**Hand-over note: grid warehouse picking robot**

The customer leases robots to grocery warehouses. Totes stand in stacks under a rail grid; robots drive on top and each fetches one tote. Leased units run day and night, move between sites and are repaired by site fitters. They want 1,000 a year.

**Grid**
- Cells are 760 x 560 mm. Running tracks lie 520 mm apart for travel along the 760 side and 720 mm apart for travel along the 560 side. They suit 22 mm tyres and have 10 mm lips.
- The robot stays inside its own cell while others pass.
- Height up to 1,200 mm over everything; empty mass up to 135 kg.

**Driving**
- 4 m/s along both axes, reached in 2.5 s laden; controlled stop within 4 m; change of axis within 1.5 s.
- It must brake itself if power or the stop radio fails, and stay put when parked without power.

**Totes**
- 652 x 451 mm over the rim, 400 high, 35 kg full.
- The rim is 6 mm thick, with a 35 mm inward ledge at each end and four 23.5 mm holes at ±308, ±188 mm from the middle.
- Stacks hold 21. The lowest rim is 8.27 m below the rails; that tote must be up within 10 s.

**Power and service**
- 48 V, 200 W mean, four hours a charge.
- The charger lowers two contacts, 132 mm apart, 40 A. The robot's side must be dead while it works.
- The service hoist grips a 22 mm head over a 14 mm neck, tip 990 mm above the rails.
- A worn wheel is changed on site in 15 minutes with hand tools.
- Dry, dusty halls. Outer plastics to UL 94 V-0.

We are a contract machine builder. Our deburring tumbler takes only small parts.

---

**What the brief loads**

I budget 110 kg empty. A first sum of the pieces gives about 121 kg, so I size with 121 + 35 = 156 kg. Running on four wheels, each carries 156 x 9.81 / 4 = 383 N, and each side 765 N.

**Living in a 54 mm band**

1. *The tote rides inside the body.* An overhanging arm would cover a second cell, which the brief forbids. Beside the tote remain (560 - 451) / 2 = 54.5 mm and (760 - 652) / 2 = 54 mm. Wheels, guides and wheel drives go there; hoist, battery and controls go above. The tote's rim stops at 425 mm, the hoist deck lies at 505, the electronics shelf at 700 and the roof at 895.5.

2. *Each wheel contains its motor.* A 56 mm gearmotor doesn't fit the band. Above the tote it would need a belt over 400 mm long to every wheel: eight belts to maintain in a hard-used fleet. An outer-rotor motor, 118 x 18 mm, fits in a 160 mm wheel. At 4 m/s it turns at 477 rpm; it is rated for 500. Laden, 2 m/s² needs 156 x 2 x 0.08 / 4 = 6.2 N·m a wheel, plus rolling drag, against 6 continuous and 15 peak. The controller limits the four together to 28 N·m, so that the empty robot doesn't lift its leading wheels.

**Changing axis without lifting the robot**

3. *All four sides move.* With one fixed wheel set, the other would have to raise the whole robot: 765 N x 24 mm = 18 N·m at each lift with its crank level, above the 10 N·m rating. Here each side is a module with two wheels, and only unloaded wheels are raised. They rise 25 mm, 15 more than the lips.

4. *A crank and link hold each module down.* The crank (24 mm) and link (76 mm) pass dead centre by 5° and rest on a stop, so standing takes no current. The link leans 41.7°, which saves height but costs side force: 765 / cos 41.7° = 1,020 N in the link, about 680 N of it sideways. The 10 mm link pin, of 42CrMo4, sees 1,020 x 5 / 98 = 52 MPa. A raised module of about 13 kg needs some 4 N·m; the motor's spring brake holds 15.

5. *Corner posts guide two modules each.* Size 12 profile rails sit in milled seats: six for a long module, four for a short one. A 20 mm brace stiffens each side of the 5 mm short carriers.

**Reaching 8.27 m down**

6. *Flat steel tapes, not rope.* Even a 2 mm rope on a 90 mm drum needs 9,775 / (π x 92) = 34 turns, at least 68 mm of width. Between bearing plate and wall there are 57 mm. A tape of 20 x 0.1 mm winds on itself in a spool 31 mm wide. Four tapes share 35 kg of tote and about 5 kg of gripper: 98 N / 2 mm² = 49 MPa. Bending over the 50 mm roller adds 200,000 x 0.1 / 50 = 400 MPa, and the right tapes bend the other way at their spools (222 MPa), so tape life must be tested.

7. *One motor turns all four spools.* Four motors would have to be kept in step. Two shafts, each belted 2:1 to one 750 W gearmotor, can't drift. The load needs 40 x 9.81 x 0.0483 = 19 N·m at the spools; the drive gives 22.5. Two plates and four tie bars take the belt pull, so the thin deck doesn't.

8. *The tapes carry power and data.* A trailing cable would need a reel of its own. Two tapes carry 24 V and two a data link, through slip rings. Acetal spools, rollers and guards insulate them.

9. *The gripper hooks the tote from inside.* Outside the rim there are only 5.5 mm to the posts, too little for a hook to open. Guide pins of 22 mm enter the rim's holes. Two slides then push four stainless hooks 9 mm under the end ledges. Their lead screws lock themselves.

**Frame, covers and wiring**

10. *Aluminium sheet carries the lifts.* The walls are 4 mm thick because the cranks are borne in them; deck and shelf are 3 mm. The lifting pin stands on its own beam, so the roof lifts off over it. Its neck sees 156 x 9.81 / 154 = 10 MPa.

11. *Power is divided on the shelf.* The 1,100 Wh battery feeds a 60 A fuse, isolator, contactor and power board. A charge contactor keeps the plus plate dead. Each module has one loom with a slack loop for its 25 mm of travel. The drives sit on the carriers, which cool them.

12. *Stopping has two layers.* Motors brake into the battery, and a chopper burns the surplus. Without power, relays put the motor phases on resistors.

**Making 1,000 a year**

- Posts: 6063 extrusion, sawn, with milled rail seats.
- Walls, deck, shelf, beam, roof, gripper tray: 5052, laser cut; all but the side walls are bent.
- Carriers: 6061, laser cut; both axle seats bored in one set-up.
- Stator hubs and wheel discs: 8,000 of each justify A380 die castings, turned only at seats and grooves.
- Tyres: TPU V0 moulded over a rib on the turned drum.
- Covers and lid: vacuum-formed ABS V0, which suits large shallow shells in these numbers; they get draft and rounded edges.
- Cranks, links, lugs: S355, laser cut and reamed.
- Spools and rollers: turned acetal.
- Posts, carriers, panels, panel frames and roof get 0.3 mm edge breaks by machine, as they don't fit the tumbler. Walls, deck, shelf, beam, gripper tray, hoist plates, stiles and carrier braces don't fit either; they need the same, which isn't in the model yet.
- Bought: motors, drives, bearings, rails, belts, tapes, slip rings, battery, sensors and radio units.

**Putting it together**

1. Build the hoist cage and screw it to the deck; then fit front spools, belts and back spools. Timing holes set both shafts.
2. Add end walls, front wall, shelf, beam and back wall, each wall with its lift drive.
3. Fit the long modules with their posts, then the short modules. Pin the links.
4. Hang and level the gripper.
5. Fit the units and battery from above, then roof, lid, hatches and covers.

For service the roof comes off by four screws. A wheel's rim slides off outwards after its cap and one circlip.

**Check against the brief**

- Cell 760 x 560: met at 754.4 x 553.8 over the screw heads. Only about 3 mm a side remains, and 100 N sideways moves a wheel about 1 mm (estimate), so clearance while running is to be tested, and each robot gauged.
- Tracks, tyres, lips: met; 520 and 720 mm, 22 mm wide, lifted 25.
- Height: met, 1,091 mm at the whip antenna.
- Mass: met on the 121 kg estimate, though over my 110 kg budget; to be weighed.
- 4 m/s in 2.5 s: met by calculation at 48 V, 2 s. On a low battery it isn't shown: 500 rpm is only 5% above the 477 needed, so the motor's speed there has to be worked out.
- Stop within 4 m: to be tested. 28 / 0.08 / 156 = 2.2 m/s² gives 3.6 m, which leaves only 0.1 s for the controls to react. If they take longer, the torque limit with a tote must rise.
- Axis change: met by calculation. Two strokes of 83° at 180°/s take 0.92 s, plus ramps.
- Braking without power or stop radio: to be tested. If the radio falls silent, the stop receiver asks for a controlled stop and cuts the drives 2 s later. Without power I estimate 7 to 8 m laden, which traffic control must keep free (the customer has yet to agree); harder braking could tip the empty robot.
- Parked without power: met by standing on both wheel sets, missed on one. There is no wheel brake, so a robot that loses power on one wheel set isn't locked. It can roll away under a fitter who leans on it, so one wheel of each module needs a spring-applied brake that closes only near standstill, as on top of the resistors it could tip the empty robot; its torque, delay and room have to be worked out.
- Tote, 35 kg: met for the drive, 19 N·m of 22.5; tape life to be tested.
- Depth: met; 8.27 + 0.425 = 8.695 m of the hoist's 8.7, and three turns stay on each spool.
- Up in 10 s: met by calculation. At 1.41 m/s, the slowest coil radius, 8.7 m takes 6.2 s, about 8 with ramps and latching.
- 48 V, 200 W, four hours: 80% of 1,100 Wh gives 4.4 h; the mean draw is to be tested. Once the battery has lost 9% of its capacity, four hours are missed, so a replacement interval must be set.
- Charger and hoist: met except for the charging current; plates 132 mm apart, plus plate dead in work, pin tip at 990 mm. Whether the 23 Ah battery accepts 40 A is open; its maker must state a charging limit.
- Wheel in 15 minutes: to be tested; the magnets resist removal.
- Dust: to be tested.
- V-0: met by the grades of all plastics outside the body. The gripper's acetal guides don't reach it; if the customer counts them as outer, they need another plastic. Plain TPU, TPE, NBR, PA6 and PC don't normally pass, so tyres, hub caps, lamp, buttons, isolator and antennas are specified in V-0 grades like the covers, lid and charge pad, the hub caps in silicone. These parts are to be tested before release, the tyres for wear too, which may suffer.
- Tote held if a belt breaks: missed. The hoist brake is on the motor, so a broken belt frees two tapes. The tote could then tip and fall, so each spool shaft needs its own spring-applied brake, closing when shaft and motor fall out of step; its torque and room have to be worked out.

I haven't yet put the spool and wheel brakes into the model that follows. Both hold up its release.

design.py (build123d, millimetres) builds the pieces and their assembly, and ends with product, the parts list, where each made piece names the folder of its shop programs. Part 1 of 4:

FILE: design.py
"""Grid warehouse bot: eight hub-motor wheels on four lifting side modules, a tape hoist and a tote gripper."""

import functools
import math
from contextlib import contextmanager

from build123d import *


# Each of the four faces has its own coordinates: u to the right as seen from outside, v up from the rail, w outward from its carrier plate.
LONG_FACE, SHORT_FACE = 238, 338  # from the middle to the carriers' outer faces
SIDES = ("front", "right", "back", "left")

# Frame
SHEET = 3  # deck, shelf and beam
WALL_T, WALL_BEND = 4, 5  # thickness and inside bend radius of the walls, in which the lifts' cranks are borne
WALL_W = -7  # the walls' outer face
SIDE_Y, END_X = LONG_FACE + WALL_W, SHORT_FACE + WALL_W
WALL_Z0, WALL_Z1 = 505, 830
UPSTAND_W, UPSTAND_Z = 90, 880  # carries the lifting beam
END_RETURN = 31
EDGE_BREAK, POST_R = 0.3, 0.5  # chamfer on the cut edges that a hand meets, and radius on the extruded corners
POST_Z0, POST_Z1 = 20, 800
POST_X0, POST_X1, POST_Y, POST_LIP = 304, 331, 272, 5
POST_FLANGE = (300, 7)  # inner edge and thickness of the flange that makes the post an I
WEB_X0, WEB_X1, WEB_STOCK = 308, 320, 1  # the rails' milled seats, and how far the extruded web stands over them
WEB_X = (WEB_X0 + WEB_X1) / 2
POST_SCREW_Z, POST_COUNTERBORE = (550, 620, 775), (10, 5.5)
POST_DOWEL_Z, DOWEL_D, DOWEL_L, DOWEL_DEEP = (520, 790), 5, 16, 11
POST_LEAD_IN = (6, 24)  # for the rising gripper
DECK_Z, DECK_RIM, DECK_SCREW_Z, DECK_VENT_AT = 505, 26, 522, (115, -40)
SHELF_Z, SHELF_L, SHELF_RIM = 700, 590, 26
SHELF_SCREWS = [(u, 683) for u in (-240, -130, 130, 240)]
SIDE_SCREW_U, END_SCREW_U = (-220, -90, 90, 220), (-180, -100, 100, 180)
ROOF_Z, ROOF_T, SKIRT_Z, SKIRT_GAP = 895.5, 2, 803, 2  # the skirts hang clear of the walls
ROOF_SEAT, ROOF_SEAT_W, ROOF_SCREW_PITCH = ROOF_Z - ROOF_T, 220, 160  # the roof lies on the beam and on a ledge of each end wall
SKIRT_VENT, SKIRT_VENT_AT, SKIRT_VENT_PITCH, SKIRT_VENTS = (36, 7), (175, 858), 18, 12  # the hood's air leaves here, under the lid
BEAM_W, BEAM_H, BEAM_SCREW_U, BEAM_SCREW_Z = 80, 48, (-20, 20), 860
LIFT_PLATE = (62, 100, 8)  # takes the pin's pull out to the beam's flanges
LOOM_HOLE, GLAND_HOLE = 20, 16.2  # for a snap bushing and an M16 gland
HATCH_OPENING = [(30, 572), (100, 572), (100, 535), (248, 535), (248, 669), (122, 669), (122, 646), (30, 646)]  # lays open idler, belt, spool and roller
HATCH_OUTLINE = [(24, 565), (82, 565), (82, 528), (265, 528), (265, 676), (105, 676), (105, 652), (24, 652)]
HATCH_HOLES = [(90, 562), (112, 656), (258, 602)]
SIDE_LOOM, END_LOOM = (-62, 548), (-85, 610)
WALL_VENT, WALL_VENT_AT, BREATHER_D, BREATHER_PITCH, BREATHER_Z = (56, 7), (137, 766), 8, 32, 784  # a slot and four holes, twice over each upper cover
FAN, FAN_T, FAN_PITCH, GRILLE_PITCH, GRILLE = 80, 25, 71.5, 10.5, (60, 70, 74, 70, 60, 40)  # both fans blow into the hood
FAN_AT = (WALL_VENT_AT[0], WALL_VENT_AT[1] - 3 * GRILLE_PITCH)
RESISTOR, RESISTOR_PITCH, RESISTOR_AT, RESISTOR_WAY = (138, 40, 20), 152, (-110, 680), (-55, 745)  # outside each end wall, behind the perforated cover
SADDLES, SADDLE_EYE = [(-85, 776), (-55, 776)], 14
CLEAR = {3: 3.4, 4: 4.5, 5: 5.5, 6: 6.6, 8: 9}  # clearance holes
FLOAT_M3 = 4  # lets a part find its place before it is tightened
PITCH = {3: 0.5, 4: 0.7, 5: 0.8, 6: 1, 8: 1.25, 10: 1.5, 16: 2}
CLINCH = {3: (4.2, 6.3, 1.5), 4: (5.4, 7.9, 2), 5: (6.4, 8.7, 2)}  # hole, body, height of self-clinching nuts

# Guides: miniature profile rail, size 12
RAIL_L, RAIL_W, RAIL_H, RAIL_PITCH, RAIL_Y = 70, 12, 8, 25, 252.5
RAIL_SEAT = (13, 80, 4.5)  # the rail is pushed against its inner flank
BLOCK_H, BLOCK_W, BLOCK_L, BLOCK_HOLES = 13, 27, 34.7, (15, 20)
LONG_BLOCK_V, SHORT_BLOCK_V = (310, 520, 690), (215, 440)  # two carriages a post hold a long carrier square to the walls; by the third it braces both posts' legs
STROKE = 25

# Side modules
PLATE, PLATE_V0 = 5, 22
PLATE_LEAD_IN = (4, 30)  # depth and angle of the bevel behind the lower edge
LONG_PLATE_W, LONG_PLATE_V1, CRANK_NOTCH = 596, 728, (90, 700)
LONG_WINDOW, WINDOW_STEP = (22, 274, 430, 655), (102, 692)  # the hatches pass through it
SHORT_PLATE_W, SHORT_PLATE_V1, SHORT_HORN = 540, 488, (-18, 68, 521)
BRACE_T, BRACE_ARCH, BRACE_WELL = 20, 84, 7  # a rib round each short face's wheel, and up past both carriages
BRACE_OUTLINE = [(258, 460), (232, 460), (232, 250), (170, 190), (135, 175), (92, 120), (92, 55), (258, 55)]
BRACE_SCREWS = [(103, 70), (128, 148), (177, 178), (232, 172), (245, 260), (245, 340), (245, 415)]
STILE_T, STILE_D, STILE_V0, STILE_STEP = 12, 35, 176, (277, 25)
STILE_U = WEB_X0 - BLOCK_H - STILE_T / 2
STILE_SCREW_V, STILE_SEAT = (195, 250, 370, 500, 640), (5, 8.5, 20)  # hole with float, counterbore, height of its floor
FRAME_W, FRAME_V0, FRAME_V1, SKIN = 628, 276, 732, 1.5
FRAME_BEND = 3.5  # the ledges' edges are broken from this depth on
FRAME_SCREW_V, FRAME_TOP_SCREWS = (290, 430, 570, 715), [(u, 718) for u in (-255, -105, 105, 255)]
PANEL_W, PANEL_V1, PANEL_LAP = 562, 704, 18
DRIVE_AT, DRIVE_PITCH = [(-90, 365), (90, 365)], 100
BRAKE_AT, BRAKE_PITCH = [(-190, 365), (190, 365)], 70
LASER_AT, LASER_PITCH = (64, 50), 22
LEAD_SLOT = (14, 40, 170)  # width, and both ends above the axle

# Fairings and covers, vacuum formed
COVER_W, COVER_T, COVER_DRAFT = 37, 2, 3
ARCH_R, TONGUE_R = 92, 16
LONG_FAIRING = dict(width=600, top=274, corner=18, depth=10, edge=5)
LONG_FAIRING_SCREWS = [(u, 263) for u in (-245, -120, -97, 0, 97, 120, 245)] + [(0, 45)]
TONGUE_SLOT_AT, TONGUE_SLOT = (-95, 35), (12, 5)
SHORT_FAIRING = dict(width=548, top=512, corner=25, depth=36, edge=7)
FAIRING_LIP, FAIRING_RAMP = 10, 30
POCKET, POCKET_DEEP, POCKET_PITCH, POCKET_COUNT, POCKET_V = 27, 5.4, (44.5, 46), (11, 4), 389
POCKET_SCREWS = [(i * POCKET_PITCH[0], POCKET_V + j * POCKET_PITCH[1]) for i, j in ((-5, 1.5), (5, 1.5), (-5, -1.5), (5, -1.5), (0, 0.5), (0, -1.5))]
TONGUE_SCREW = (0, 52)
SPOT_D, SPOT_DEEP = 10, 0.3  # spot faces under the screws, as the formed wall varies
UPPER_W, UPPER_V0, UPPER_V1, UPPER_R, UPPER_DEPTH, UPPER_EDGE = 548, 540, 762, 32, 12, 8
VENT, VENT_R, VENT_PITCH, VENT_COUNT, VENT_V = 20, 7, (45, 44), (11, 4), 648
UPPER_WINDOW = (-47, 572, 28, 44)
UPPER_SCREWS = [(u, v) for u in (-203, 203) for v in (560, 742)]

# Lid and roof
LID_T, LID_R, LID_EDGE = 2.5, 34, 12
LID_ROWS = [(802, 722, 550), (834, 719, 547), (898, 688, 516)]  # height, length, width
LID_SCREWS = [(x, y) for x in (-200, 200) for y in (-90, 90)]
PAD_L, PAD_W, PAD_H, PAD_SLOPE, PAD_T, PAD_RIM, PAD_WELL = 250, 210, 18, 50, 3, 2, 50
PAD_BOSSES = [(-70, 0), (70, 0)]
CONTACT_L, CONTACT_W, CONTACT_T, CONTACT_X, CONTACT_STUD_Y = 140, 56, 2, 66, 45
TERMINAL_REACH = 9
CHARGE_WAYS = [(x, TERMINAL_REACH - CONTACT_STUD_Y) for x in (-CONTACT_X, CONTACT_X)]
PIN_TOP, PIN_COLLAR, PIN_D, PIN_NECK, PIN_THREAD = 990, 32, 22, 14, 16
PIN_WAY = PIN_COLLAR + 2 * SKIRT_GAP  # the pin stays on its beam, and the roof lifts off over it
ROOF_FITTINGS = {  # place, hole in the roof, hole in the lid
    "lamp": ((-280, -170), 22.3, 54),
    "front antenna": ((-254, -207), 10.2, 18),
    "back antenna": ((245, 205), 10.2, 18),
    "whip": ((250, -140), 10.2, 24),
    "stop": ((285, 185), 16.2, 34),
    "reset": ((285, 135), 16.2, 24),
    "isolator": ((170, 170), 22.3, 68),
}

# Wheels
WHEEL_D, DISC_D, CAP_D = 160, 136, 42
AXLE_V = WHEEL_D / 2
LONG_AXLE_U, SHORT_AXLE_U = 204, 196
TYRE_W0, TYRE_W1, TYRE_R = 11, 33, 3
DISC_W0, DISC_W1, DISC_CROWN = 34, 38, 80
DISC_SCREW_R, DISC_SEAM_R = 63, 58
DRUM_W0, DRUM_BORE, DRUM_LIP, RIB_D, RIB_W0, RIB_W1 = 3, 118, 116, 146, 16, 28
HUB_D, HUB_T, HUB_SCREW_R, HUB_SCREW_ANGLE, LEAD_R = 114, 5, 53, 50, 48  # the screws lie outside the winding, between two coils
ENCODER_RING, READER_R, READER_PITCH = (130, DISC_D, 6), 73.5, 22  # flush in the drum's inner rim, which runs over the rail's lip; read from the carrier
STATOR_D, STATOR_BORE, STACK_W0, STACK_W1, TEETH, POLES = 104, 62, 9, 27, 18, 20
ROTOR_YOKE = 4  # the steel ring behind the magnets
CAST_R = 1
AXLE_HEAD, AXLE_SEAT, BEARING_W0 = 36, 26, 8
B6004, B6002, B6000 = (20, 27, 42, 12), (15, 20.4, 32, 9), (10, 15.1, 26, 8)  # bore, inner ring, outside, width
BEARING_W1 = BEARING_W0 + 2 * B6004[3]
SEAT_N7 = -0.02  # outer rings are pressed in

# Wheel lifts: with the wheels down the crank has passed dead centre, and the load presses it on a stop; raised, the motor's spring brake holds it
CRANK_R, CRANK_HUB, CRANK_TIP, CRANK_T, CRANK_W = 24, 36, 22, 10, -2
LINK_L, LINK_EYE, LINK_SHANK, LINK_T, LINK_BORE, DEAD_LEAN = 76, 22, 14, 8, 12, 40
PIVOT_D, PIVOT_HEAD, PIVOT_RECESS, PIVOT_L = 10, 13, 14, 11  # the link pins are pressed through crank and lug from behind
LONG_CRANK, SHORT_CRANK = (0, 752), (-47, 560)
CRANK_PAST, CRANK_SWING = 5, 83
CRANK_STOP_D, CRANK_STOP_L, STOP_NOTCH = 16, 10, (26, 680)
LUG_L, LUG_H, LUG_PITCH = 60, 24, 42
LIFT_D, LIFT_L, LIFT_PCD, HOUSING_L, HOUSING_LIP = 56, 190, 44, 30, 2
LONG_SWITCH, SHORT_SWITCH = (-150, 741), (50, 541)

# Hoist: two plates and four tie bars make a cage that holds the motor and both shafts; the belts run outside it
SHAFT_X, SHAFT_Z, SHAFT_D, SHAFT_L, SHAFT_FLOAT = 185.5, 610, 20, 412, 0.4
MOTOR_Y, CAGE_Y, CAGE_T, CAGE_L, CAGE_END = 76, 155, 15, 620, 40
CAGE_FEET, ROLLER_BLOCK, ROLLER_FEET = (-300, -100, 100, 300), (170, 300, 45), (195, 272)  # a block's ends and height
TIE_D, TIE_SPIGOT, TIE_THREAD, TIE_X, TIE_Z = 16, (10, 14), 18, 66, (530, 632)
SPOOL_Y = CAGE_Y + CAGE_T
SPOOL_CORE, SPOOL_D, SPOOL_HUB, FLANGE_T, TAPE_GAP = 90, 106, 5, 2.5, 21
SPOOL_L = SPOOL_HUB + 2 * FLANGE_T + TAPE_GAP
TAPE_W, TAPE_T, COIL_D = 20, 0.1, 96.6  # the bare steel conducts; spools, rollers and anchors insulate it
TAPE_L = 9775  # from peg to anchor; at full depth 3.2 turns stay on the spool
TAPE_X, TAPE_Y, TAPE_SLOT = 280, SPOOL_Y + SPOOL_HUB + FLANGE_T + TAPE_GAP / 2, (20, 34, 8)
TAPE_GUARD, GUARD_SLOT, GUARD_PITCH = (58, 38, 6), (10, 28, 2), 42  # keeps the live tape off the deck, and fingers out
ROLLER_D, ROLLER_FLANGE, ROLLER_Z, ROLLER_PIN = 50, 56, 540, (10, 35)
ROLLER_X = TAPE_X - ROLLER_D / 2
SHROUD_R, SHROUD_W, SHROUD_T, SHROUD_ARC = 50.5, 14, 6, (70, 270)  # lies between the spool's flanges, so that a slack tape can't rise over them
SHROUD_FEET, SHROUD_STANDOFF = [(180, 543), (210, 543)], 15
KEEPER_D, KEEPER_NECK, KEEPER_GAP = 15, 8, 1  # does the same at the roller
KEEPER_X = TAPE_X + KEEPER_GAP + KEEPER_D / 2
MOTOR_PILOT, MOTOR_PCD, MOTOR_SADDLE, MOTOR_CROWN = 60, 70, 84, (114, 50)
BELT_PITCH, BELT_W, BELT_BACK, BELT_TEETH, SMALL_TEETH, LARGE_TEETH = 5, 25, 1.2, 126, 30, 60  # HTD 5M
PULLEY_L, PULLEY_HUB = 38, 8
PULLEY_Y = (SPOOL_Y - 2 * PULLEY_L, SPOOL_Y - PULLEY_L)
IDLER_AT, IDLER_D, IDLER_L, IDLER_THROW = (86, -4), 40, 45, 4  # from the motor's axis; the eccentric takes up 9 of belt, and without it the belt lifts over the flanges
KEY_W, KEY_L, KEY_SEAT, KEY_TOP = 6, 25, 6.5, 12.8  # DIN 6885
SLIP_RING_L, SLIP_RING_GAP, TETHER_R, TETHER_SLOT = 40, 1.5, 31, 8.6  # it rides on the shaft; a loose fork on a pin keeps its housing from turning
SHAFT_BORE, WIRE_HOLE, SLIP_WIRE_Y = 8, 4, -100  # the tapes' leads run inside the shafts, and out of their open ends
HOIST_DEPTH = 8700  # from the dock to the rim of the lowest of 21 totes
TOP_SWITCH, FLAG_GAP = (0, 185), 2
TAPE_PEG, PEG_FLAT, PEG_SCREW_R, PEG_SLEEVE = (10, 20), 3.5, 31, (7, 10)  # one screw from the spool's face locks the tape's peg, and clamps its lead to it
TIMING_R, TIMING_D = 30, 5  # with the gripper docked a rod passes each front spool into the bearing plate; the belts are fitted so

# Gripper and tote
TOTE_L, TOTE_W, TOTE_H, TOTE_Z, LEDGE_W, LEDGE_T = 652, 451, 400, 425, 35, 6
TRAY_L, TRAY_W, TRAY_H, TRAY_T, TRAY_Z, TRAY_CORNER = 646, 446, 40, 3, 426, 25
TRAY_TOP = TRAY_Z + TRAY_T
GUIDE_AT, GUIDE_D, GUIDE_TIP, GUIDE_L, GUIDE_THREAD = (308, 188), 22, 2, 40, 15
CORNER_D, CORNER_FOOT, CORNER_H, CORNER_OVER = 32, 24, 50, 3  # the corner guides stand out over the tote's rim
DOCK_AT, DOCK_D, DOCK_BORE, BUFFER_T = (200, 195), 30, (23, 36), 6  # four more guide pins hang from the deck, and the gripper is pulled up on them
SLIDE_X0, SLIDE_X1, SLIDE_W, SLIDE_Z, SLIDE_TRAVEL = 218, 288, 300, TRAY_TOP + 1.5, 12
HOOK_W, HOOK_TOE, HOOK_H = 20, 12, 10
SLIDE_PINS = [(x, y) for x in (230, 262) for y in (-125, 125)]
SCREW_Z, NUT_PITCH = 456, 16
BRACKET_X, BRACKET_W, BRACKET_FEET = 160, 60, [(18, -20), (18, 20)]
LATCH_MOTOR_D, LATCH_MOTOR_L, LATCH_MOTOR_PITCH = 28, 85, 20
TOTE_SWITCH = (303, 120)
LATCH_SWITCH, LATCH_SWITCH_PITCH = (28, 14, 5), 18
LATCH_SWITCH_X = SLIDE_X1 + 1 + LATCH_SWITCH[1] / 2  # it sees the locked slide's edge, 1 away
ANCHOR_H, ANCHOR_STUD, ANCHOR_DROP = 68, (-28, 36), 10  # a taut tape holds its anchor up; a slack one lets the spring draw it down
SLEEVE_GUIDE, SLEEVE_STOP, SLEEVE_FLANGE, ANCHOR_WASHER = 11, 13, (19, 2), (24, 2)
SPRING_WIRE, SPRING_D, SPRING_COILS, SPRING_FREE, SPRING_L = 0.9, 16, 4, 24, 10  # 7 N; the empty gripper hangs on each tape with 12
SLACK_SWITCH_X = TAPE_X - ANCHOR_WASHER[0] / 2 - 1 - LATCH_SWITCH[1] / 2  # it sees the dropped anchor's washer, 1 away

# Battery and electronics on the shelf
BATTERY, BATTERY_X = (175, 278, 170), -160
CLAMP_W, CLAMP_T, CLAMP_FOOT, CLAMP_LIP, CLAMP_PAD = 60, 2, 28, 32, 4
STOP_L, STOP_H, STOP_FOOT = 80, 25, 28
EAR_L, EAR_T = 13, 2  # each unit is screwed down from above, by two ears
UNITS = {  # middle, size, and the way its ears point
    "Hoist drive": ((252, -140), (70, 120, 35), (0, 1)),
    "Contactor": ((252, -30), (56, 60, 62), (1, 0)),
    "Charge contactor": ((252, 28), (50, 44, 45), (1, 0)),
    "Computer": ((246, 136), (76, 130, 36), (0, 1)),
    "Converter": ((125, 0), (110, 70, 36), (1, 0)),
    "Main fuse": ((-275, 95), (30, 80, 28), (0, 1)),
    "Brake chopper": ((90, -200), (60, 40, 30), (1, 0)),
    "Diode module": ((175, -200), (50, 40, 25), (1, 0)),
    "Stop receiver": ((-125, 199), (90, 40, 30), (1, 0)),
}
BOARD_T, BOARD_RISE = 1.6, 6
BOARDS = {"Power board": ((125, -125), (150, 100)), "Control board": ((125, 125), (150, 100)), "Gripper board": ((0, 110), (130, 70))}
OUTLET_X = {name: -62 + 19 * k for k, name in enumerate(("lifts", "left", "back", "front", "right", "chopper", "hoist"))}
FUSE_Y, STUD_H, POWER_POSTS = -12, 10.5, [(25, -45), (4.5, 17)]  # two more standoffs bear the push on its studs and plugs
PLUGS = {  # from the middle of each board
    "Power board": {
        **{name: (x, 8) for name, x in OUTLET_X.items() if name != "lifts"},
        **{name + " signals": (x, 24) for name, x in OUTLET_X.items() if name not in ("lifts", "chopper")},
        **{"long lifts": (OUTLET_X["lifts"], 8), "short lifts": (OUTLET_X["lifts"], 26), "bus": (OUTLET_X["chopper"], 24)},
        **{"return": (47, 41), "plus": (13, -38), "minus": (37, -38)},
    },
    "Control board": {
        **{name: (-56 + 16 * k, -38) for k, name in enumerate(("left fan", "left tapes", "top switch", "right tapes", "right fan", "bus", "supply", "contactor"))},
        **{"computer": (62, -12), "charge": (62, 4), "stop": (62, 24), "lamp": (-50, 38), "battery": (-66, 0)},
    },
    "Gripper board": {
        f"{side} {name}": (s * x, y)
        for s, side in ((-1, "left"), (1, "right"))
        for name, (x, y) in {"latch": (22, -27), "slack switches": (40, -27), "latch switch": (57, -13), "tote switches": (57, 3), "tapes": (57, 18)}.items()
    },
}
SHELF_WAYS = [(55 + 26 * k, -55) for k in range(5)] + [(77 + 32 * k, 55) for k in range(3)]

LOW, HIGH = (Align.CENTER, Align.CENTER, Align.MIN), (Align.CENTER, Align.CENTER, Align.MAX)
X, Y, Z = Vector(1, 0, 0), Vector(0, 1, 0), Vector(0, 0, 1)


def ring(radius, count, start=45):
    return [(radius * math.cos(math.radians(start + k * 360 / count)), radius * math.sin(math.radians(start + k * 360 / count))) for k in range(count)]


def grid(along, across, at=(0, 0)):
    return [(at[0] + i * along / 2, at[1] + j * across / 2) for i in (-1, 1) for j in (-1, 1)]


def pair(pitch, at=(0, 0)):
    return [(at[0] - pitch / 2, at[1]), (at[0] + pitch / 2, at[1])]


def both_hands(spots):
    return [(s * u, v) for s in (-1, 1) for u, v in spots]


def lean(start, length, angle, hand):
    """A point down from start, at an angle to the plumb line; hand is -1 where it leans to the left."""
    return start[0] + hand * length * math.sin(math.radians(angle)), start[1] - length * math.cos(math.radians(angle))


CRANK_LEAN = DEAD_LEAN - CRANK_PAST
LINK_LEAN = math.degrees(math.asin((lean((0, 0), CRANK_R + LINK_L, DEAD_LEAN, 1)[0] - lean((0, 0), CRANK_R, CRANK_LEAN, 1)[0]) / LINK_L))
CRANK_FLANK = math.degrees(math.acos((CRANK_HUB - CRANK_TIP) / 2 / CRANK_R))


def linkage(crank, hand):
    """Crank pin, lug and stop of a lift whose wheels are down."""
    pin = lean(crank, CRANK_R, CRANK_LEAN, hand)
    return pin, lean(pin, LINK_L, LINK_LEAN, hand), lean(pin, (CRANK_TIP + CRANK_STOP_D) / 2, CRANK_LEAN - CRANK_FLANK, hand)


(_, LONG_LUG, LONG_STOP), (_, SHORT_LUG, SHORT_STOP) = linkage(LONG_CRANK, -1), linkage(SHORT_CRANK, 1)


def holes(plane, spots, diameter, depth):
    """Holes that go in from a plane."""
    with Locations(plane), Locations(*spots):
        Cylinder(diameter / 2, depth, align=HIGH, mode=Mode.SUBTRACT)


def tapped(plane, spots, size, depth):
    """Blind threads, drilled three pitches deeper."""
    holes(plane, spots, size, depth)
    holes(plane, spots, round(size - PITCH[size], 1), depth + 3 * PITCH[size])


def countersunk(plane, spots, size, depth):
    with Locations(plane), Locations(*spots):
        CounterSinkHole(CLEAR[size] / 2, 1.12 * size, depth, 90)


def counterbored(plane, spots, diameter, head, sunk, depth):
    with Locations(plane), Locations(*spots):
        CounterBoreHole(diameter / 2, head / 2, sunk, depth)


def break_edges(edges, size):
    """With size 0 the edges stay as the laser leaves them."""
    if size:
        chamfer(edges, size)


def flange(at, out, up, width, height, thick, radius=None):
    """A right-angle bend, of radius thick if none is given, and its flange. at: the middle of the sheet's outer face where the bend starts."""
    inner = radius or thick
    outer = inner + thick
    with BuildSketch(Plane(at, out, out.cross(up))) as section:
        with BuildLine():
            RadiusArc((0, 0), (outer, outer), -outer)
            Polyline((outer, outer), (outer, height), (inner, height), (inner, outer))
            RadiusArc((inner, outer), (0, thick), inner)
            Line((0, thick), (0, 0))
        make_face()
    extrude(section.sketch, width / 2, both=True)


def revolved(*outline, blend=(), mode=Mode.ADD):
    """A round body about Z from its radii and heights; the corners in blend get a casting's radius."""
    with BuildSketch(Plane.XZ) as section:
        Polygon(*outline, align=None)
        for corner in blend:
            fillet(section.vertices().sort_by_distance(corner)[0], CAST_R)
    revolve(section.sketch, Axis.Z, mode=mode)


def block(x0, x1, y0, y1, z0, z1, mode=Mode.ADD):
    with Locations(((x0 + x1) / 2, (y0 + y1) / 2, (z0 + z1) / 2)):
        Box(abs(x1 - x0), abs(y1 - y0), abs(z1 - z0), mode=mode)


def rod(diameter, z0, z1, at=(0, 0), mode=Mode.ADD):
    with Locations((*at, (z0 + z1) / 2)):
        Cylinder(diameter / 2, abs(z1 - z0), mode=mode)


def groove(diameter, z0, z1):
    """A groove round Z, down to this diameter."""
    revolved((diameter / 2, z0), (diameter, z0), (diameter, z1), (diameter / 2, z1), mode=Mode.SUBTRACT)


def hexagon(flats, z0, z1, mode=Mode.ADD):
    with BuildSketch(Plane.XY.offset(z0)) as outline:
        RegularPolygon(flats / 2, 6, major_radius=False)
    extrude(outline.sketch, z1 - z0, mode=mode)


def face_plane(side, w=0):
    """The plane of one of the four faces, at the distance w."""
    out = {"front": -Y, "right": X, "back": Y, "left": -X}[side]
    return Plane(out * ((SHORT_FACE if out.X else LONG_FACE) + w), Z.cross(out), out)


def under(z):
    """A level plane that looks down; a spot (x, y) on it is given as (x, -y)."""
    return Plane((0, 0, z), X, -Z)


def flipped(spots):
    return [(a, -b) for a, b in spots]


# ---------------------------------------------------------------- Frame


def rail_holes(block_heights):
    return [v + STROKE / 2 + k * RAIL_PITCH for v in block_heights for k in (-1, 0, 1)]


FLANGE_Y = SIDE_Y + POST_FLANGE[1]
POST_SECTION = [
    (WEB_X0 - WEB_STOCK, FLANGE_Y), (POST_FLANGE[0], FLANGE_Y), (POST_FLANGE[0], SIDE_Y), (POST_X1, SIDE_Y),
    (POST_X1, FLANGE_Y), (WEB_X1 + WEB_STOCK, FLANGE_Y), (WEB_X1 + WEB_STOCK, POST_Y - POST_LIP), (POST_X1, POST_Y - POST_LIP),
    (POST_X1, POST_Y), (POST_X0, POST_Y), (POST_X0, POST_Y - POST_LIP), (WEB_X0 - WEB_STOCK, POST_Y - POST_LIP),
]  # fmt: skip
POST_BEVEL = [(SIDE_Y + POST_LEAD_IN[0], POST_Z0), (SIDE_Y, POST_Z0 + POST_LEAD_IN[1])]
DOWEL_PILOT = (DOWEL_D - 0.2, DOWEL_DEEP + 1)
RAIL_SIDES = ((WEB_X0, -1, LONG_BLOCK_V), (WEB_X1, 1, SHORT_BLOCK_V))  # floor of the seats, the way they face, heights of the carriages


def rail_seats(x, block_heights):
    with BuildSketch(Plane.YZ.offset(x), mode=Mode.PRIVATE) as seats:
        with Locations(*[(RAIL_Y + (RAIL_SEAT[0] - RAIL_W) / 2, v + STROKE / 2) for v in block_heights]):
            RectangleRounded(*RAIL_SEAT)
    return seats.sketch


def post_section():
    with BuildSketch(Plane.XY.offset(POST_Z0), mode=Mode.PRIVATE) as section:
        Polygon(*POST_SECTION, align=None)
        fillet(section.vertices(), POST_R)
    return section.sketch


def make_left_post():
    foot, top = map(Vector, POST_BEVEL)
    with BuildPart() as post:
        extrude(post_section(), POST_Z1 - POST_Z0, dir=Z)
        chamfer(post.edges().filter_by(Plane.XY), EDGE_BREAK)
        with BuildSketch(Plane.YZ.offset(POST_FLANGE[0])):
            Polygon((SIDE_Y, POST_Z0), foot + X * EDGE_BREAK, foot + (top - foot).normalized() * EDGE_BREAK, top, align=None)
        extrude(amount=POST_X1 - POST_FLANGE[0], mode=Mode.SUBTRACT)
        for x, s, heights in RAIL_SIDES:
            extrude(rail_seats(x, heights), WEB_STOCK, dir=s * X, mode=Mode.SUBTRACT)
        holes(Plane.YZ.offset(POST_X1), [(RAIL_Y, z) for z in rail_holes(LONG_BLOCK_V + SHORT_BLOCK_V)], 3, POST_X1 - POST_X0)
        counterbored(Plane.ZX.offset(POST_Y), [(z, WEB_X) for z in POST_SCREW_Z], CLEAR[5], *POST_COUNTERBORE, POST_Y - SIDE_Y)
        (pilot, deep), inside, dowels = DOWEL_PILOT, Plane.XZ.offset(-SIDE_Y), [(WEB_X, z) for z in POST_DOWEL_Z]
        holes(inside, dowels, DOWEL_D, deep)
        with Locations(inside.offset(-deep)), Locations(*dowels):  # the drill's point
            Cone(0, pilot / 2, 0.3 * pilot, align=HIGH, mode=Mode.SUBTRACT)
    return post.part


def make_right_post():
    with BuildPart() as post:
        add(make_left_post())
        mirror(about=Plane.YZ, mode=Mode.REPLACE)
    return post.part


def lift_seat(crank, stop, switch):
    """What a wall needs for a lift drive, its stop and its switch."""
    top = Plane.XY.offset(WALL_W)
    holes(top, [crank], B6002[2] + 0.3, WALL_T)
    holes(top, [(crank[0] + u, crank[1] + v) for u, v in ring(LIFT_PCD / 2, 4)], CLEAR[5], WALL_T)
    holes(top, [stop], CLINCH[5][0], WALL_T)
    holes(top, [switch], 8, WALL_T)  # M8 x 1


HATCH_SCREWS = both_hands(HATCH_HOLES)
ROOF_SCREWS = grid(2 * WEB_X, ROOF_SCREW_PITCH)
RESISTOR_SCREWS = pair(RESISTOR_PITCH, RESISTOR_AT)


def make_service_hatch():
    with BuildPart() as hatch:
        with BuildSketch() as outline:
            Polygon(*HATCH_OUTLINE, align=None)
            fillet(outline.vertices(), 6)
        extrude(amount=SKIN)
        holes(Plane.XY.offset(SKIN), HATCH_HOLES, CLEAR[4], SKIN)
    return hatch.part


def make_side_wall():
    top = Plane.XY.offset(WALL_W)
    with BuildSketch(top) as openings:
        Polygon(*HATCH_OPENING, align=None)
        fillet(openings.vertices(), 10)
        with Locations((ROLLER_X - 10, ROLLER_Z)):  # the roller's pin comes out here
            SlotCenterToCenter(20, 20)
        mirror(about=Plane.YZ)
    with BuildPart() as wall:
        with BuildSketch(top) as outline:
            with Locations((0, WALL_Z0)):
                Rectangle(2 * WEB_X1 + 6, WALL_Z1 - WALL_Z0, align=(Align.CENTER, Align.MIN))
                Rectangle(UPSTAND_W, UPSTAND_Z - WALL_Z0, align=(Align.CENTER, Align.MIN))
            fillet(outline.vertices(), 5)
        extrude(amount=-WALL_T)
        lift_seat(LONG_CRANK, LONG_STOP, LONG_SWITCH)
        holes(top, [(s * WEB_X, z) for s in (-1, 1) for z in POST_SCREW_Z], CLEAR[5] + 0.5, WALL_T)
        holes(top, pair(2 * WEB_X, (0, POST_DOWEL_Z[0])), DOWEL_D, WALL_T)
        holes(top, [(u, DECK_SCREW_Z) for u in SIDE_SCREW_U] + SHELF_SCREWS + [(u, BEAM_SCREW_Z) for u in BEAM_SCREW_U], CLEAR[5] + 0.5, WALL_T)
        holes(top, SADDLES, CLEAR[4], WALL_T)
        holes(top, [SIDE_LOOM], GLAND_HOLE, WALL_T)
        holes(top, HATCH_SCREWS, CLINCH[4][0], WALL_T)
        extrude(openings.sketch, WALL_T, dir=-Z, mode=Mode.SUBTRACT)
        with BuildSketch(top):
            with Locations(*pair(2 * WEB_X, (0, POST_DOWEL_Z[1]))):  # the upper dowels keep the posts plumb
                SlotCenterToCenter(2, DOWEL_D + 0.1, rotation=90)
        extrude(amount=-WALL_T, mode=Mode.SUBTRACT)
    return wall.part


END_HALF = SIDE_Y - WALL_T
END_DRILLED = [  # plane, spots and diameter of the holes in the ledge and the returns; they lie near the bends, and are drilled after bending
    (Plane.ZX.offset(ROOF_SEAT), [(WEB_X - SHORT_FACE, u) for u, _ in pair(ROOF_SCREW_PITCH)], CLINCH[5][0]),
    *[
        (Plane((s * END_HALF, 0, WEB_X - SHORT_FACE), Y, s * X), [(z, 0) for z in heights], diameter)
        for s in (-1, 1)
        for heights, diameter in ((POST_SCREW_Z, CLINCH[5][0]), (POST_DOWEL_Z, DOWEL_D + 2))
    ],
]


def make_end_wall(drilled=END_DRILLED):
    top, bend, height = Plane.XY.offset(WALL_W), WALL_BEND + WALL_T, WALL_Z1 - WALL_Z0
    with BuildPart() as wall:
        block(bend - END_HALF, END_HALF - bend, WALL_Z0, WALL_Z1, WALL_W - WALL_T, WALL_W)
        for s in (-1, 1):
            flange((s * (END_HALF - bend), WALL_Z0 + height / 2, WALL_W), s * X, -Z, height, END_RETURN, WALL_T, WALL_BEND)
        block(-ROOF_SEAT_W / 2, ROOF_SEAT_W / 2, WALL_Z1, ROOF_SEAT - bend, WALL_W - WALL_T, WALL_W)
        flange((0, ROOF_SEAT - bend, WALL_W), Y, -Z, ROOF_SEAT_W, END_RETURN, WALL_T, WALL_BEND)
        for plane, spots, diameter in drilled:
            holes(plane, spots, diameter, WALL_T)
        lift_seat(SHORT_CRANK, SHORT_STOP, SHORT_SWITCH)
        holes(top, [(u, DECK_SCREW_Z) for u in END_SCREW_U], CLEAR[5] + 0.5, WALL_T)
        holes(top, [RESISTOR_WAY], LOOM_HOLE, WALL_T)
        holes(top, UPPER_SCREWS + RESISTOR_SCREWS, CLINCH[4][0], WALL_T)
        holes(top, grid(FAN_PITCH, FAN_PITCH, FAN_AT), CLEAR[4], WALL_T)
        holes(top, [END_LOOM], GLAND_HOLE, WALL_T)
        with BuildSketch(top):
            with Locations(*both_hands([WALL_VENT_AT])):
                SlotOverall(*WALL_VENT)
            with Locations(*both_hands([(WALL_VENT_AT[0], BREATHER_Z)])), GridLocations(BREATHER_PITCH, 1, 4, 1):
                Circle(BREATHER_D / 2)
            for row, length in enumerate(GRILLE, 1):  # finger guard of the fan
                with Locations((WALL_VENT_AT[0], WALL_VENT_AT[1] - GRILLE_PITCH * row)):
                    SlotOverall(length, WALL_VENT[1])
        extrude(amount=-WALL_T, mode=Mode.SUBTRACT)
    return wall.part


CAGE_SCREWS = [(x, y) for x in CAGE_FEET for y in (MOTOR_Y + CAGE_T / 2, -CAGE_Y - CAGE_T / 2)]
ROLLER_BLOCK_SCREWS = both_hands([(x, CAGE_Y + CAGE_T / 2) for x in ROLLER_FEET])
DOCKS = grid(2 * DOCK_AT[0], 2 * DOCK_AT[1])
TAPES = grid(2 * TAPE_X, 2 * TAPE_Y)
GUARD_SCREWS = [spot for middle in TAPES for spot in pair(GUARD_PITCH, middle)]


def make_deck():
    a, b, top = END_X - WALL_T - 2 * SHEET, SIDE_Y - WALL_T - 2 * SHEET, Plane.XY.offset(DECK_Z + SHEET)
    with BuildPart() as deck:
        block(-a, a, -b, b, DECK_Z, DECK_Z + SHEET)
        for s in (-1, 1):
            flange((0, s * b, DECK_Z), s * Y, Z, 2 * (END_X - END_RETURN - 5), DECK_RIM, SHEET)
            flange((s * a, 0, DECK_Z), s * X, Z, 2 * (b - 10), DECK_RIM, SHEET)
        for side in SIDES:
            holes(face_plane(side, WALL_W - WALL_T), [(u, DECK_SCREW_Z) for u in (SIDE_SCREW_U if side in ("front", "back") else END_SCREW_U)], CLINCH[5][0], SHEET)
        with BuildSketch(face_plane("right", WALL_W), face_plane("left", WALL_W)):  # room for the nuts of the cranks' stops
            with Locations((SHORT_STOP[0], DECK_Z + DECK_RIM)):
                SlotCenterToCenter(12, 14, rotation=90)
        extrude(amount=-WALL_T - SHEET, mode=Mode.SUBTRACT)
        with BuildSketch(top):
            with Locations(*TAPES):
                RectangleRounded(*TAPE_SLOT)
            with Locations(*pair(2 * DECK_VENT_AT[0], (0, DECK_VENT_AT[1]))), GridLocations(16, 1, 6, 1):  # vents, too narrow for a finger
                SlotOverall(190, 8, rotation=90)
        extrude(amount=-SHEET, mode=Mode.SUBTRACT)
        holes(top, CAGE_SCREWS, CLEAR[6] + 0.4, SHEET)
        holes(top, ROLLER_BLOCK_SCREWS, CLEAR[6], SHEET)
        holes(top, DOCKS, CLEAR[5], SHEET)
        holes(top, GUARD_SCREWS, CLINCH[4][0], SHEET)
        holes(top, [TOP_SWITCH], 8, SHEET)  # M8 x 1
    return deck.part


def board_screws(name):
    at, (length, width) = BOARDS[name]
    return grid(length - 10, width - 10, at) + [(at[0] + x, at[1] + y) for x, y in POWER_POSTS if name == "Power board"]


def unit_feet(name):
    _, (length, width, _), (x, y) = UNITS[name]
    return [(s * x * (length + EAR_L) / 2, s * y * (width + EAR_L) / 2) for s in (-1, 1)]


UNIT_SCREWS = [(x + u, y + v) for name, ((x, y), _, _) in UNITS.items() for u, v in unit_feet(name)]
CLAMP_SCREWS = grid(BATTERY[0] + 2 * (CLAMP_FOOT - 9), CLAMP_W - 24, (BATTERY_X, 0))
STOP_SCREWS = grid(STOP_L - 24, BATTERY[1] + 2 * (STOP_FOOT - 9), (BATTERY_X, 0))


def make_shelf():
    b, top = SIDE_Y - WALL_T - 2 * SHEET, Plane.XY.offset(SHELF_Z)
    with BuildPart() as shelf:
        block(-SHELF_L / 2, SHELF_L / 2, -b, b, SHELF_Z - SHEET, SHELF_Z)
        for s in (-1, 1):
            flange((0, s * b, SHELF_Z), s * Y, -Z, SHELF_L, SHELF_RIM, SHEET)
        holes(face_plane("front", WALL_W), SHELF_SCREWS, CLINCH[5][0], 2 * SIDE_Y)
        holes(top, CLAMP_SCREWS + STOP_SCREWS, CLINCH[5][0], SHEET)
        holes(top, UNIT_SCREWS, CLINCH[4][0], SHEET)
        holes(top, board_screws("Power board") + board_screws("Control board"), CLINCH[3][0], SHEET)
        holes(top, SHELF_WAYS, LOOM_HOLE, SHEET)
    return shelf.part


def make_top_housing(edge=EDGE_BREAK):
    a, b, top = END_X + SKIRT_GAP - ROOF_T, SIDE_Y + SKIRT_GAP - ROOF_T, Plane.XY.offset(ROOF_Z)
    with BuildPart() as housing:
        block(-a, a, -b, b, ROOF_Z - ROOF_T, ROOF_Z)
        for s in (-1, 1):
            flange((0, s * b, ROOF_Z), s * Y, -Z, 2 * a - 4, ROOF_Z - SKIRT_Z, ROOF_T)
            flange((s * a, 0, ROOF_Z), s * X, -Z, 2 * b - 4, ROOF_Z - SKIRT_Z, ROOF_T)
        with BuildSketch(Plane.XZ), Locations(*both_hands([SKIRT_VENT_AT])), GridLocations(SKIRT_VENT_PITCH, 1, SKIRT_VENTS, 1):
            SlotOverall(*SKIRT_VENT, rotation=90)
        extrude(amount=LONG_FACE, both=True, mode=Mode.SUBTRACT)
        with BuildSketch(Plane.XZ), Locations((0, SKIRT_Z)):  # passes the heads of the beam's screws
            RectangleRounded(BEAM_W - 16, 2 * (BEAM_SCREW_Z + 10 - SKIRT_Z), 6)
        extrude(amount=LONG_FACE, both=True, mode=Mode.SUBTRACT)
        break_edges(housing.edges().group_by(Axis.Z)[0], edge)  # the skirts' rims; the lid covers the rest
        holes(top, ROOF_SCREWS, CLEAR[5] + 2, ROOF_T)
        for at, hole, _ in ROOF_FITTINGS.values():
            holes(top, [at], hole, ROOF_T)
        holes(top, [(0, 0)], PIN_WAY, ROOF_T)
        holes(top, LID_SCREWS, CLINCH[4][0], ROOF_T)
        holes(top, PAD_BOSSES, CLEAR[4], ROOF_T)
        holes(top, CHARGE_WAYS, LOOM_HOLE, ROOF_T)
    return housing.part


def make_lifting_beam():
    a, b, top = BEAM_W / 2 - 2 * SHEET, SIDE_Y - WALL_T - 2 * SHEET, ROOF_SEAT
    with BuildPart() as beam:
        block(-a, a, -b, b, top - SHEET, top)
        for s in (-1, 1):
            flange((s * a, 0, top), s * X, -Z, 2 * b - 6, BEAM_H, SHEET)
            flange((0, s * b, top), s * Y, -Z, 2 * a - 6, BEAM_H, SHEET)
        holes(face_plane("front"), [(u, BEAM_SCREW_Z) for u in BEAM_SCREW_U], CLINCH[5][0], 2 * LONG_FACE)
        holes(Plane.XY.offset(top), [(0, 0)], PIN_THREAD + 0.5, SHEET)
    return beam.part


def make_lifting_plate():
    with BuildPart() as plate:
        with BuildSketch():
            RectangleRounded(*LIFT_PLATE[:2], 6)
            Circle(PIN_THREAD / 2 + 0.5, mode=Mode.SUBTRACT)
        extrude(amount=LIFT_PLATE[2])
    return plate.part


def make_battery_clamp():
    """Stands beside the battery, on x = 0, and reaches over it."""
    top, web = BATTERY[2] + CLAMP_PAD + CLAMP_T, 1 + CLAMP_T
    with BuildPart() as clamp:
        with BuildSketch(Plane.XZ) as section:
            Polygon((-CLAMP_LIP, top), (-CLAMP_LIP, top - CLAMP_T), (1, top - CLAMP_T), (1, 0), (CLAMP_FOOT, 0), (CLAMP_FOOT, CLAMP_T), (web, CLAMP_T), (web, top), align=None)
            for corner, radius in (((1, top - CLAMP_T), CLAMP_T), ((web, CLAMP_T), CLAMP_T), ((1, 0), 2 * CLAMP_T), ((web, top), 2 * CLAMP_T)):
                fillet(section.vertices().sort_by_distance(corner)[0], radius)
        extrude(amount=CLAMP_W / 2, both=True)
        holes(Plane.XY.offset(CLAMP_T), [(CLAMP_FOOT - 9, s * (CLAMP_W / 2 - 12)) for s in (-1, 1)], CLEAR[5] + 1, CLAMP_T)
    return clamp.part


def make_battery_stop():
    with BuildPart() as stop:
        block(-STOP_L / 2, STOP_L / 2, 2 * CLAMP_T, STOP_FOOT, 0, CLAMP_T)
        flange((0, 2 * CLAMP_T, 0), -Y, Z, STOP_L, STOP_H, CLAMP_T)
        holes(Plane.XY.offset(CLAMP_T), pair(STOP_L - 24, (0, STOP_FOOT - 9)), CLEAR[5] + 1, CLAMP_T)
    return stop.part


# ---------------------------------------------------------------- Side modules

BACK = under(-PLATE)


def block_screws(across, heights):
    return [spot for v in heights for spot in grid(BLOCK_HOLES[1], BLOCK_HOLES[0], (across, v))]


HUB_SCREWS = ring(HUB_SCREW_R, 2, HUB_SCREW_ANGLE) + ring(HUB_SCREW_R, 2, -HUB_SCREW_ANGLE)
DRIVE_SCREWS = [spot for middle in DRIVE_AT for spot in pair(DRIVE_PITCH, middle)] + [(u, v + s * BRAKE_PITCH / 2) for u, v in BRAKE_AT for s in (-1, 1)]
PLATE_BEVEL = PLATE_LEAD_IN[0] / math.tan(math.radians(PLATE_LEAD_IN[1]))

def carrier_holes(long):
    """A carrier's machined holes: axle seats, countersinks from behind by their size, M4 and M3 threads."""
    axles = pair(2 * (LONG_AXLE_U if long else SHORT_AXLE_U), (0, AXLE_V))
    sunk = {4: [(u + a, v + b) for u, v in axles for a, b in HUB_SCREWS], 5: pair(LUG_PITCH, LONG_LUG) if long else pair(LUG_PITCH, SHORT_LUG) + both_hands(BRACE_SCREWS)}
    fours = LONG_FAIRING_SCREWS + FRAME_TOP_SCREWS + [(s * STILE_U, v) for s in (-1, 1) for v in STILE_SCREW_V] if long else POCKET_SCREWS + [TONGUE_SCREW]
    return axles, sunk, fours + DRIVE_SCREWS, pair(LASER_PITCH, LASER_AT) + [spot for u, v in axles for spot in pair(READER_PITCH, (u, v + READER_R))]


def carrier_seats(carrier, long, edge):
    axles, sunk, fours, threes = carrier_holes(long)
    width, start, end = LEAD_SLOT
    with BuildSketch() as slots:  # the motor leads lie here, behind the wheels
        with Locations(*[(u, v + (start + end) / 2) for u, v in axles]):
            SlotOverall(end - start, width, rotation=90)
    extrude(slots.sketch, -PLATE, mode=Mode.SUBTRACT)
    break_edges(carrier.edges().filter_by(Plane.XY), edge)
    holes(Plane.XY, axles, AXLE_HEAD, PLATE)
    holes(Plane.XY, fours, 4, PLATE)
    holes(Plane.XY, threes, 3, PLATE)
    holes(Plane.XY, [LONG_LUG if long else SHORT_LUG], PIVOT_RECESS, PLATE)
    for size, spots in sunk.items():
        countersunk(BACK, flipped(spots), size, PLATE)
    with BuildSketch(Plane.YZ) as bevel:  # leads the rising gripper in
        Polygon((PLATE_V0, -PLATE), (PLATE_V0 + PLATE_BEVEL, -PLATE), (PLATE_V0, PLATE_LEAD_IN[0] - PLATE), align=None)
    extrude(bevel.sketch, LONG_PLATE_W, both=True, mode=Mode.SUBTRACT)


def make_long_carrier(edge=EDGE_BREAK):
    (u0, u1, v0, v1), (u2, v2) = LONG_WINDOW, WINDOW_STEP
    with BuildSketch() as windows:
        Polygon((u0, v0), (u1, v0), (u1, v2), (u2, v2), (u2, v1), (u0, v1), align=None)
        fillet(windows.vertices(), 12)
        mirror(about=Plane.YZ)
    with BuildPart() as carrier:
        with BuildSketch() as outline:
            with Locations((0, PLATE_V0)):
                Rectangle(LONG_PLATE_W, LONG_PLATE_V1 - PLATE_V0, align=(Align.CENTER, Align.MIN))
            with Locations((0, CRANK_NOTCH[1])):
                Rectangle(CRANK_NOTCH[0], 50, align=(Align.CENTER, Align.MIN), mode=Mode.SUBTRACT)
            with Locations((0, STOP_NOTCH[1])):
                Rectangle(STOP_NOTCH[0], 50, align=(Align.CENTER, Align.MIN), mode=Mode.SUBTRACT)
            fillet(outline.vertices(), 6)
            add(windows.sketch, mode=Mode.SUBTRACT)
            with Locations((0, 160)):
                RectangleRounded(160, 130, 20, mode=Mode.SUBTRACT)
        extrude(amount=-PLATE)
        carrier_seats(carrier, True, edge)
    return carrier.part


def make_short_carrier(edge=EDGE_BREAK):
    u0, u1, horn = SHORT_HORN
    with BuildPart() as carrier:
        with BuildSketch() as outline:
            with Locations((0, PLATE_V0)):
                Rectangle(SHORT_PLATE_W, SHORT_PLATE_V1 - PLATE_V0, align=(Align.CENTER, Align.MIN))
            with Locations((u0, PLATE_V0)):  # carries the lug, and trips the switch when up
                Rectangle(u1 - u0, horn - PLATE_V0, align=Align.MIN)
            fillet(outline.vertices(), 6)
            with Locations((0, 190)):
                RectangleRounded(170, 190, 20, mode=Mode.SUBTRACT)
        extrude(amount=-PLATE)
        carrier_seats(carrier, False, edge)
        holes(Plane.XY, block_screws(-RAIL_Y, SHORT_BLOCK_V) + block_screws(RAIL_Y, SHORT_BLOCK_V), FLOAT_M3, PLATE)
    return carrier.part


BRACE_WELLS = [(u, v) for u, v in block_screws(RAIL_Y, SHORT_BLOCK_V) if u < RAIL_Y]  # over the carriages' inner screws


def make_carrier_brace():
    with BuildPart() as brace:
        with BuildSketch() as outline:
            Polygon(*BRACE_OUTLINE, align=None)
            with Locations((SHORT_AXLE_U, AXLE_V)):
                Circle(BRACE_ARCH, mode=Mode.SUBTRACT)
            fillet(outline.vertices(), 5)
        extrude(amount=BRACE_T)
        holes(Plane.XY.offset(BRACE_T), BRACE_SCREWS, 5, BRACE_T)
        holes(Plane.XY.offset(BRACE_T), BRACE_WELLS, BRACE_WELL, BRACE_T)
    return brace.part


STILE_BLOCK_SCREWS = block_screws(RAIL_Y - LONG_FACE, LONG_BLOCK_V)  # w, v


def make_stile():
    with BuildPart() as stile:
        block(-STILE_T / 2, STILE_T / 2, STILE_V0, LONG_PLATE_V1, 0, STILE_D)
        block(-STILE_T, STILE_T, STILE_V0, STILE_STEP[0], STILE_STEP[1], STILE_D, Mode.SUBTRACT)  # room for the fairing
        holes(Plane.YZ.offset(STILE_T / 2), [(v, w) for w, v in STILE_BLOCK_SCREWS], CLEAR[3], STILE_T)
        counterbored(Plane.XY.offset(STILE_D), [(0, v) for v in STILE_SCREW_V], *STILE_SEAT[:2], STILE_D - STILE_SEAT[2], STILE_D)
        tapped(Plane.XY.offset(STILE_D), [(0, v) for v in FRAME_SCREW_V], 4, 9)
    return stile.part


FRAME_SCREWS = [(s * STILE_U, v) for s in (-1, 1) for v in FRAME_SCREW_V] + FRAME_TOP_SCREWS


def make_panel_frame(edge=EDGE_BREAK):
    top, ledge = FRAME_V1 - 2 * SKIN, WEB_X0 - RAIL_H - 3 - CRANK_NOTCH[0] / 2
    with BuildPart() as frame:
        with BuildSketch(Plane.XY.offset(STILE_D)) as outline:
            with Locations((0, FRAME_V0)):
                Rectangle(FRAME_W, top - FRAME_V0, align=(Align.CENTER, Align.MIN))
            fillet(outline.vertices(), 4)
            with Locations((0, (FRAME_V0 + PANEL_V1) / 2)):
                RectangleRounded(PANEL_W - 2 * PANEL_LAP, PANEL_V1 - FRAME_V0 - 2 * PANEL_LAP, 15, mode=Mode.SUBTRACT)
        extrude(amount=SKIN)
        break_edges(frame.edges().filter_by(Plane.XY), edge)
        for u, _ in pair(CRANK_NOTCH[0] + ledge):  # ledges on both sides of the crank
            block(u - ledge / 2, u + ledge / 2, top - SKIN, top, STILE_D, STILE_D + SKIN)
            flange((u, top, STILE_D + SKIN), Y, -Z, ledge, FRAME_BEND, SKIN)
            with BuildPart() as leg:
                block(u - ledge / 2, u + ledge / 2, FRAME_V1 - SKIN, FRAME_V1, SKIN, STILE_D + SKIN - FRAME_BEND)
                break_edges(leg.edges() - leg.edges().group_by(Axis.Z)[-1], edge)
        holes(Plane.XY.offset(STILE_D + SKIN), FRAME_SCREWS, CLEAR[4] + 0.5, SKIN)
    return frame.part


def make_main_panel(edge=EDGE_BREAK):
    with BuildPart() as panel:
        with BuildSketch(Plane.XY.offset(STILE_D + SKIN)):
            with Locations((0, (FRAME_V0 + PANEL_V1) / 2)):
                RectangleRounded(PANEL_W, PANEL_V1 - FRAME_V0, 3)
        extrude(amount=SKIN)
        break_edges(panel.edges().group_by(Axis.Z)[-1], edge)  # its back lies on the frame
    return panel.part


def fairing_outline(width, top, corner, axle_u, inset):
    """A band over both wheels, with a tongue between them."""
    a, tongue, arch = width / 2 - inset, axle_u - ARCH_R - inset, AXLE_V + ARCH_R + inset
    with BuildSketch() as outline:
        half = [(tongue, PLATE_V0 + inset), (tongue, arch), (a, arch), (a, top - inset)]
        Polygon(*half, *[(-u, v) for u, v in half[::-1]], align=None)
        for spot, radius in zip(half, (TONGUE_R - inset, ARCH_R + inset, corner - inset, corner - inset)):
            fillet([outline.vertices().sort_by_distance((s * spot[0], spot[1]))[0] for s in (-1, 1)], radius)
    return outline.sketch


def dish(outline, depth, edge, inset):
    """The solid under a formed cover: its outside, or with inset its inside."""
    with BuildPart() as solid:
        extrude(Plane.XY.offset(COVER_W - depth) * outline, depth - inset, dir=Z, taper=COVER_DRAFT)
        fillet(solid.edges().group_by(Axis.Z)[-1], edge - inset)
    return solid.part


def long_fairing_body(inset):
    f = LONG_FAIRING
    return dish(fairing_outline(f["width"], f["top"], f["corner"], LONG_AXLE_U, inset), f["depth"], f["edge"], inset)


def make_long_fairing():
    with BuildPart() as fairing:
        add(long_fairing_body(0))
        add(long_fairing_body(COVER_T), mode=Mode.SUBTRACT)
        holes(Plane.XY.offset(COVER_W), LONG_FAIRING_SCREWS, CLEAR[4] + 1, COVER_T)
        holes(Plane.XY.offset(COVER_W), LONG_FAIRING_SCREWS, SPOT_D, SPOT_DEEP)
        with BuildSketch(Plane.XY.offset(COVER_W)), Locations(TONGUE_SLOT_AT):
            SlotOverall(*TONGUE_SLOT, rotation=90)
        extrude(amount=-COVER_T, mode=Mode.SUBTRACT)
    return fairing.part


def short_fairing_body(inset):
    f = SHORT_FAIRING
    return dish(fairing_outline(f["width"], f["top"], f["corner"], SHORT_AXLE_U, inset), f["depth"], f["edge"], inset)


def pockets(inset):
    """The short fairing's grid of pockets as solids: their outsides, or with inset their backs."""
    mouth = Plane.XY.offset(COVER_W - inset)
    with BuildPart() as pocket:
        with BuildSketch(mouth):
            RectangleRounded(POCKET + 1.15 * inset, POCKET + 1.15 * inset, VENT_R + 0.6 * inset)
        extrude(amount=0.2 * inset - POCKET_DEEP, taper=30)  # the sheet thins in the pockets
        fillet(pocket.edges().group_by(Axis.Z)[0], 5 - inset / 2)
        with Locations(mouth):
            Box(POCKET + 10, POCKET + 10, 1, align=LOW)
        fillet(pocket.faces().filter_by(Plane.XY).sort_by(Axis.Z)[1].inner_wires()[0].edges(), 3 - inset)
    return [Pos(0, POCKET_V) * place * pocket.part for place in GridLocations(*POCKET_PITCH, *POCKET_COUNT).local_locations]


# The short fairing's rim, as v and w: deep at both sides, a lip elsewhere
FAIRING_RIM = [
    (AXLE_V + ARCH_R + 6, COVER_W - FAIRING_LIP),
    (AXLE_V + ARCH_R + 6 + FAIRING_RAMP, COVER_W - SHORT_FAIRING["depth"]),
    (SHORT_FAIRING["top"] - 6 - FAIRING_RAMP, COVER_W - SHORT_FAIRING["depth"]),
    (SHORT_FAIRING["top"] - 6, COVER_W - FAIRING_LIP),
]


def make_short_fairing():
    with BuildPart() as fairing:
        add(short_fairing_body(0))
        add(short_fairing_body(COVER_T), mode=Mode.SUBTRACT)
        with BuildSketch(Plane.YZ):
            Polygon((0, -5), (0, FAIRING_RIM[0][1]), *FAIRING_RIM, (600, FAIRING_RIM[0][1]), (600, -5), align=None)
        extrude(amount=SHORT_FAIRING["width"], both=True, mode=Mode.SUBTRACT)
        add(pockets(COVER_T))
        add(pockets(0), mode=Mode.SUBTRACT)
        holes(Plane.XY.offset(COVER_W), POCKET_SCREWS + [TONGUE_SCREW], CLEAR[4] + 1, POCKET_DEEP + COVER_T)
        holes(Plane.XY.offset(COVER_W), [TONGUE_SCREW], SPOT_D, SPOT_DEEP)
    return fairing.part


def upper_cover_body(inset):
    with BuildSketch() as outline:
        with Locations((0, (UPPER_V0 + UPPER_V1) / 2)):
            RectangleRounded(UPPER_W - 2 * inset, UPPER_V1 - UPPER_V0 - 2 * inset, UPPER_R - inset)
    return dish(outline.sketch, UPPER_DEPTH, UPPER_EDGE, inset)


VENTS = [((i - 5) * VENT_PITCH[0], VENT_V + (j - 1.5) * VENT_PITCH[1]) for j in range(VENT_COUNT[1]) for i in range(VENT_COUNT[0]) if (i, j) != (4, 0)]


def make_upper_cover():
    with BuildPart() as cover:
        add(upper_cover_body(0))
        add(upper_cover_body(COVER_T), mode=Mode.SUBTRACT)
        with BuildSketch(Plane.XY.offset(COVER_W)):
            with Locations(*VENTS):
                RectangleRounded(VENT, VENT, VENT_R)
            with Locations(UPPER_WINDOW[:2]):
                RectangleRounded(*UPPER_WINDOW[2:], VENT_R)
        extrude(amount=-COVER_T, mode=Mode.SUBTRACT)
        holes(Plane.XY.offset(COVER_W), UPPER_SCREWS, CLEAR[4] + 1, COVER_T)
    return cover.part


# ---------------------------------------------------------------- Lid and roof


def lid_body(inset):
    with BuildPart() as solid:
        for z, length, width in LID_ROWS:
            with BuildSketch(Plane.XY.offset(min(z, LID_ROWS[-1][0] - inset))):
                step = (LID_ROWS[0][1] - length) / 2 + inset * (0.8 if z == LID_ROWS[-1][0] else 1)
                RectangleRounded(LID_ROWS[0][1] - 2 * step, LID_ROWS[0][2] - 2 * step, LID_R + 8 - step)
        loft(ruled=True)
        fillet(solid.edges().group_by(Axis.Z)[-1], LID_EDGE - inset)
    return solid.part


LID_WINDOW = (PAD_L + 2, PAD_W + 2, 21)
LID_SCREW_WAY = 14  # the roof's screws lie sunk in the lid, which comes off with the roof


def make_lid():
    top = Plane.XY.offset(LID_ROWS[-1][0])
    with BuildPart() as lid:
        add(lid_body(0))
        add(lid_body(LID_T), mode=Mode.SUBTRACT)
        with BuildSketch(top):
            RectangleRounded(*LID_WINDOW)
        extrude(amount=-LID_T, mode=Mode.SUBTRACT)
        for at, _, hole in ROOF_FITTINGS.values():
            holes(top, [at], hole, LID_T)
        holes(top, LID_SCREWS, CLEAR[4] + 1, LID_T)
        holes(top, ROOF_SCREWS, LID_SCREW_WAY, LID_T)
    return lid.part


CONTACT_STUDS = grid(2 * CONTACT_X, 2 * CONTACT_STUD_Y)


def pad_body(inset):
    """The charge pad as a solid with a well for the lifting pin: its outside, or with inset its inside."""
    side = inset / math.cos(math.radians(PAD_SLOPE))
    with BuildPart() as solid:
        with BuildSketch():
            RectangleRounded(PAD_L - 2 * side, PAD_W - 2 * side, 30 - side)
        extrude(amount=PAD_RIM, taper=1)
        extrude(solid.faces().sort_by(Axis.Z)[-1], PAD_H - PAD_RIM - inset, taper=PAD_SLOPE)
        foot = (PAD_WELL / 2 - 2 + inset, PAD_T - inset)
        revolved((0, PAD_T - inset), foot, (PAD_WELL / 2 + inset, PAD_H), (0, PAD_H), blend=[] if inset else [foot], mode=Mode.SUBTRACT)
        fillet(solid.edges().group_by(Axis.Z)[-1], 4.5 - inset)
    return solid.part
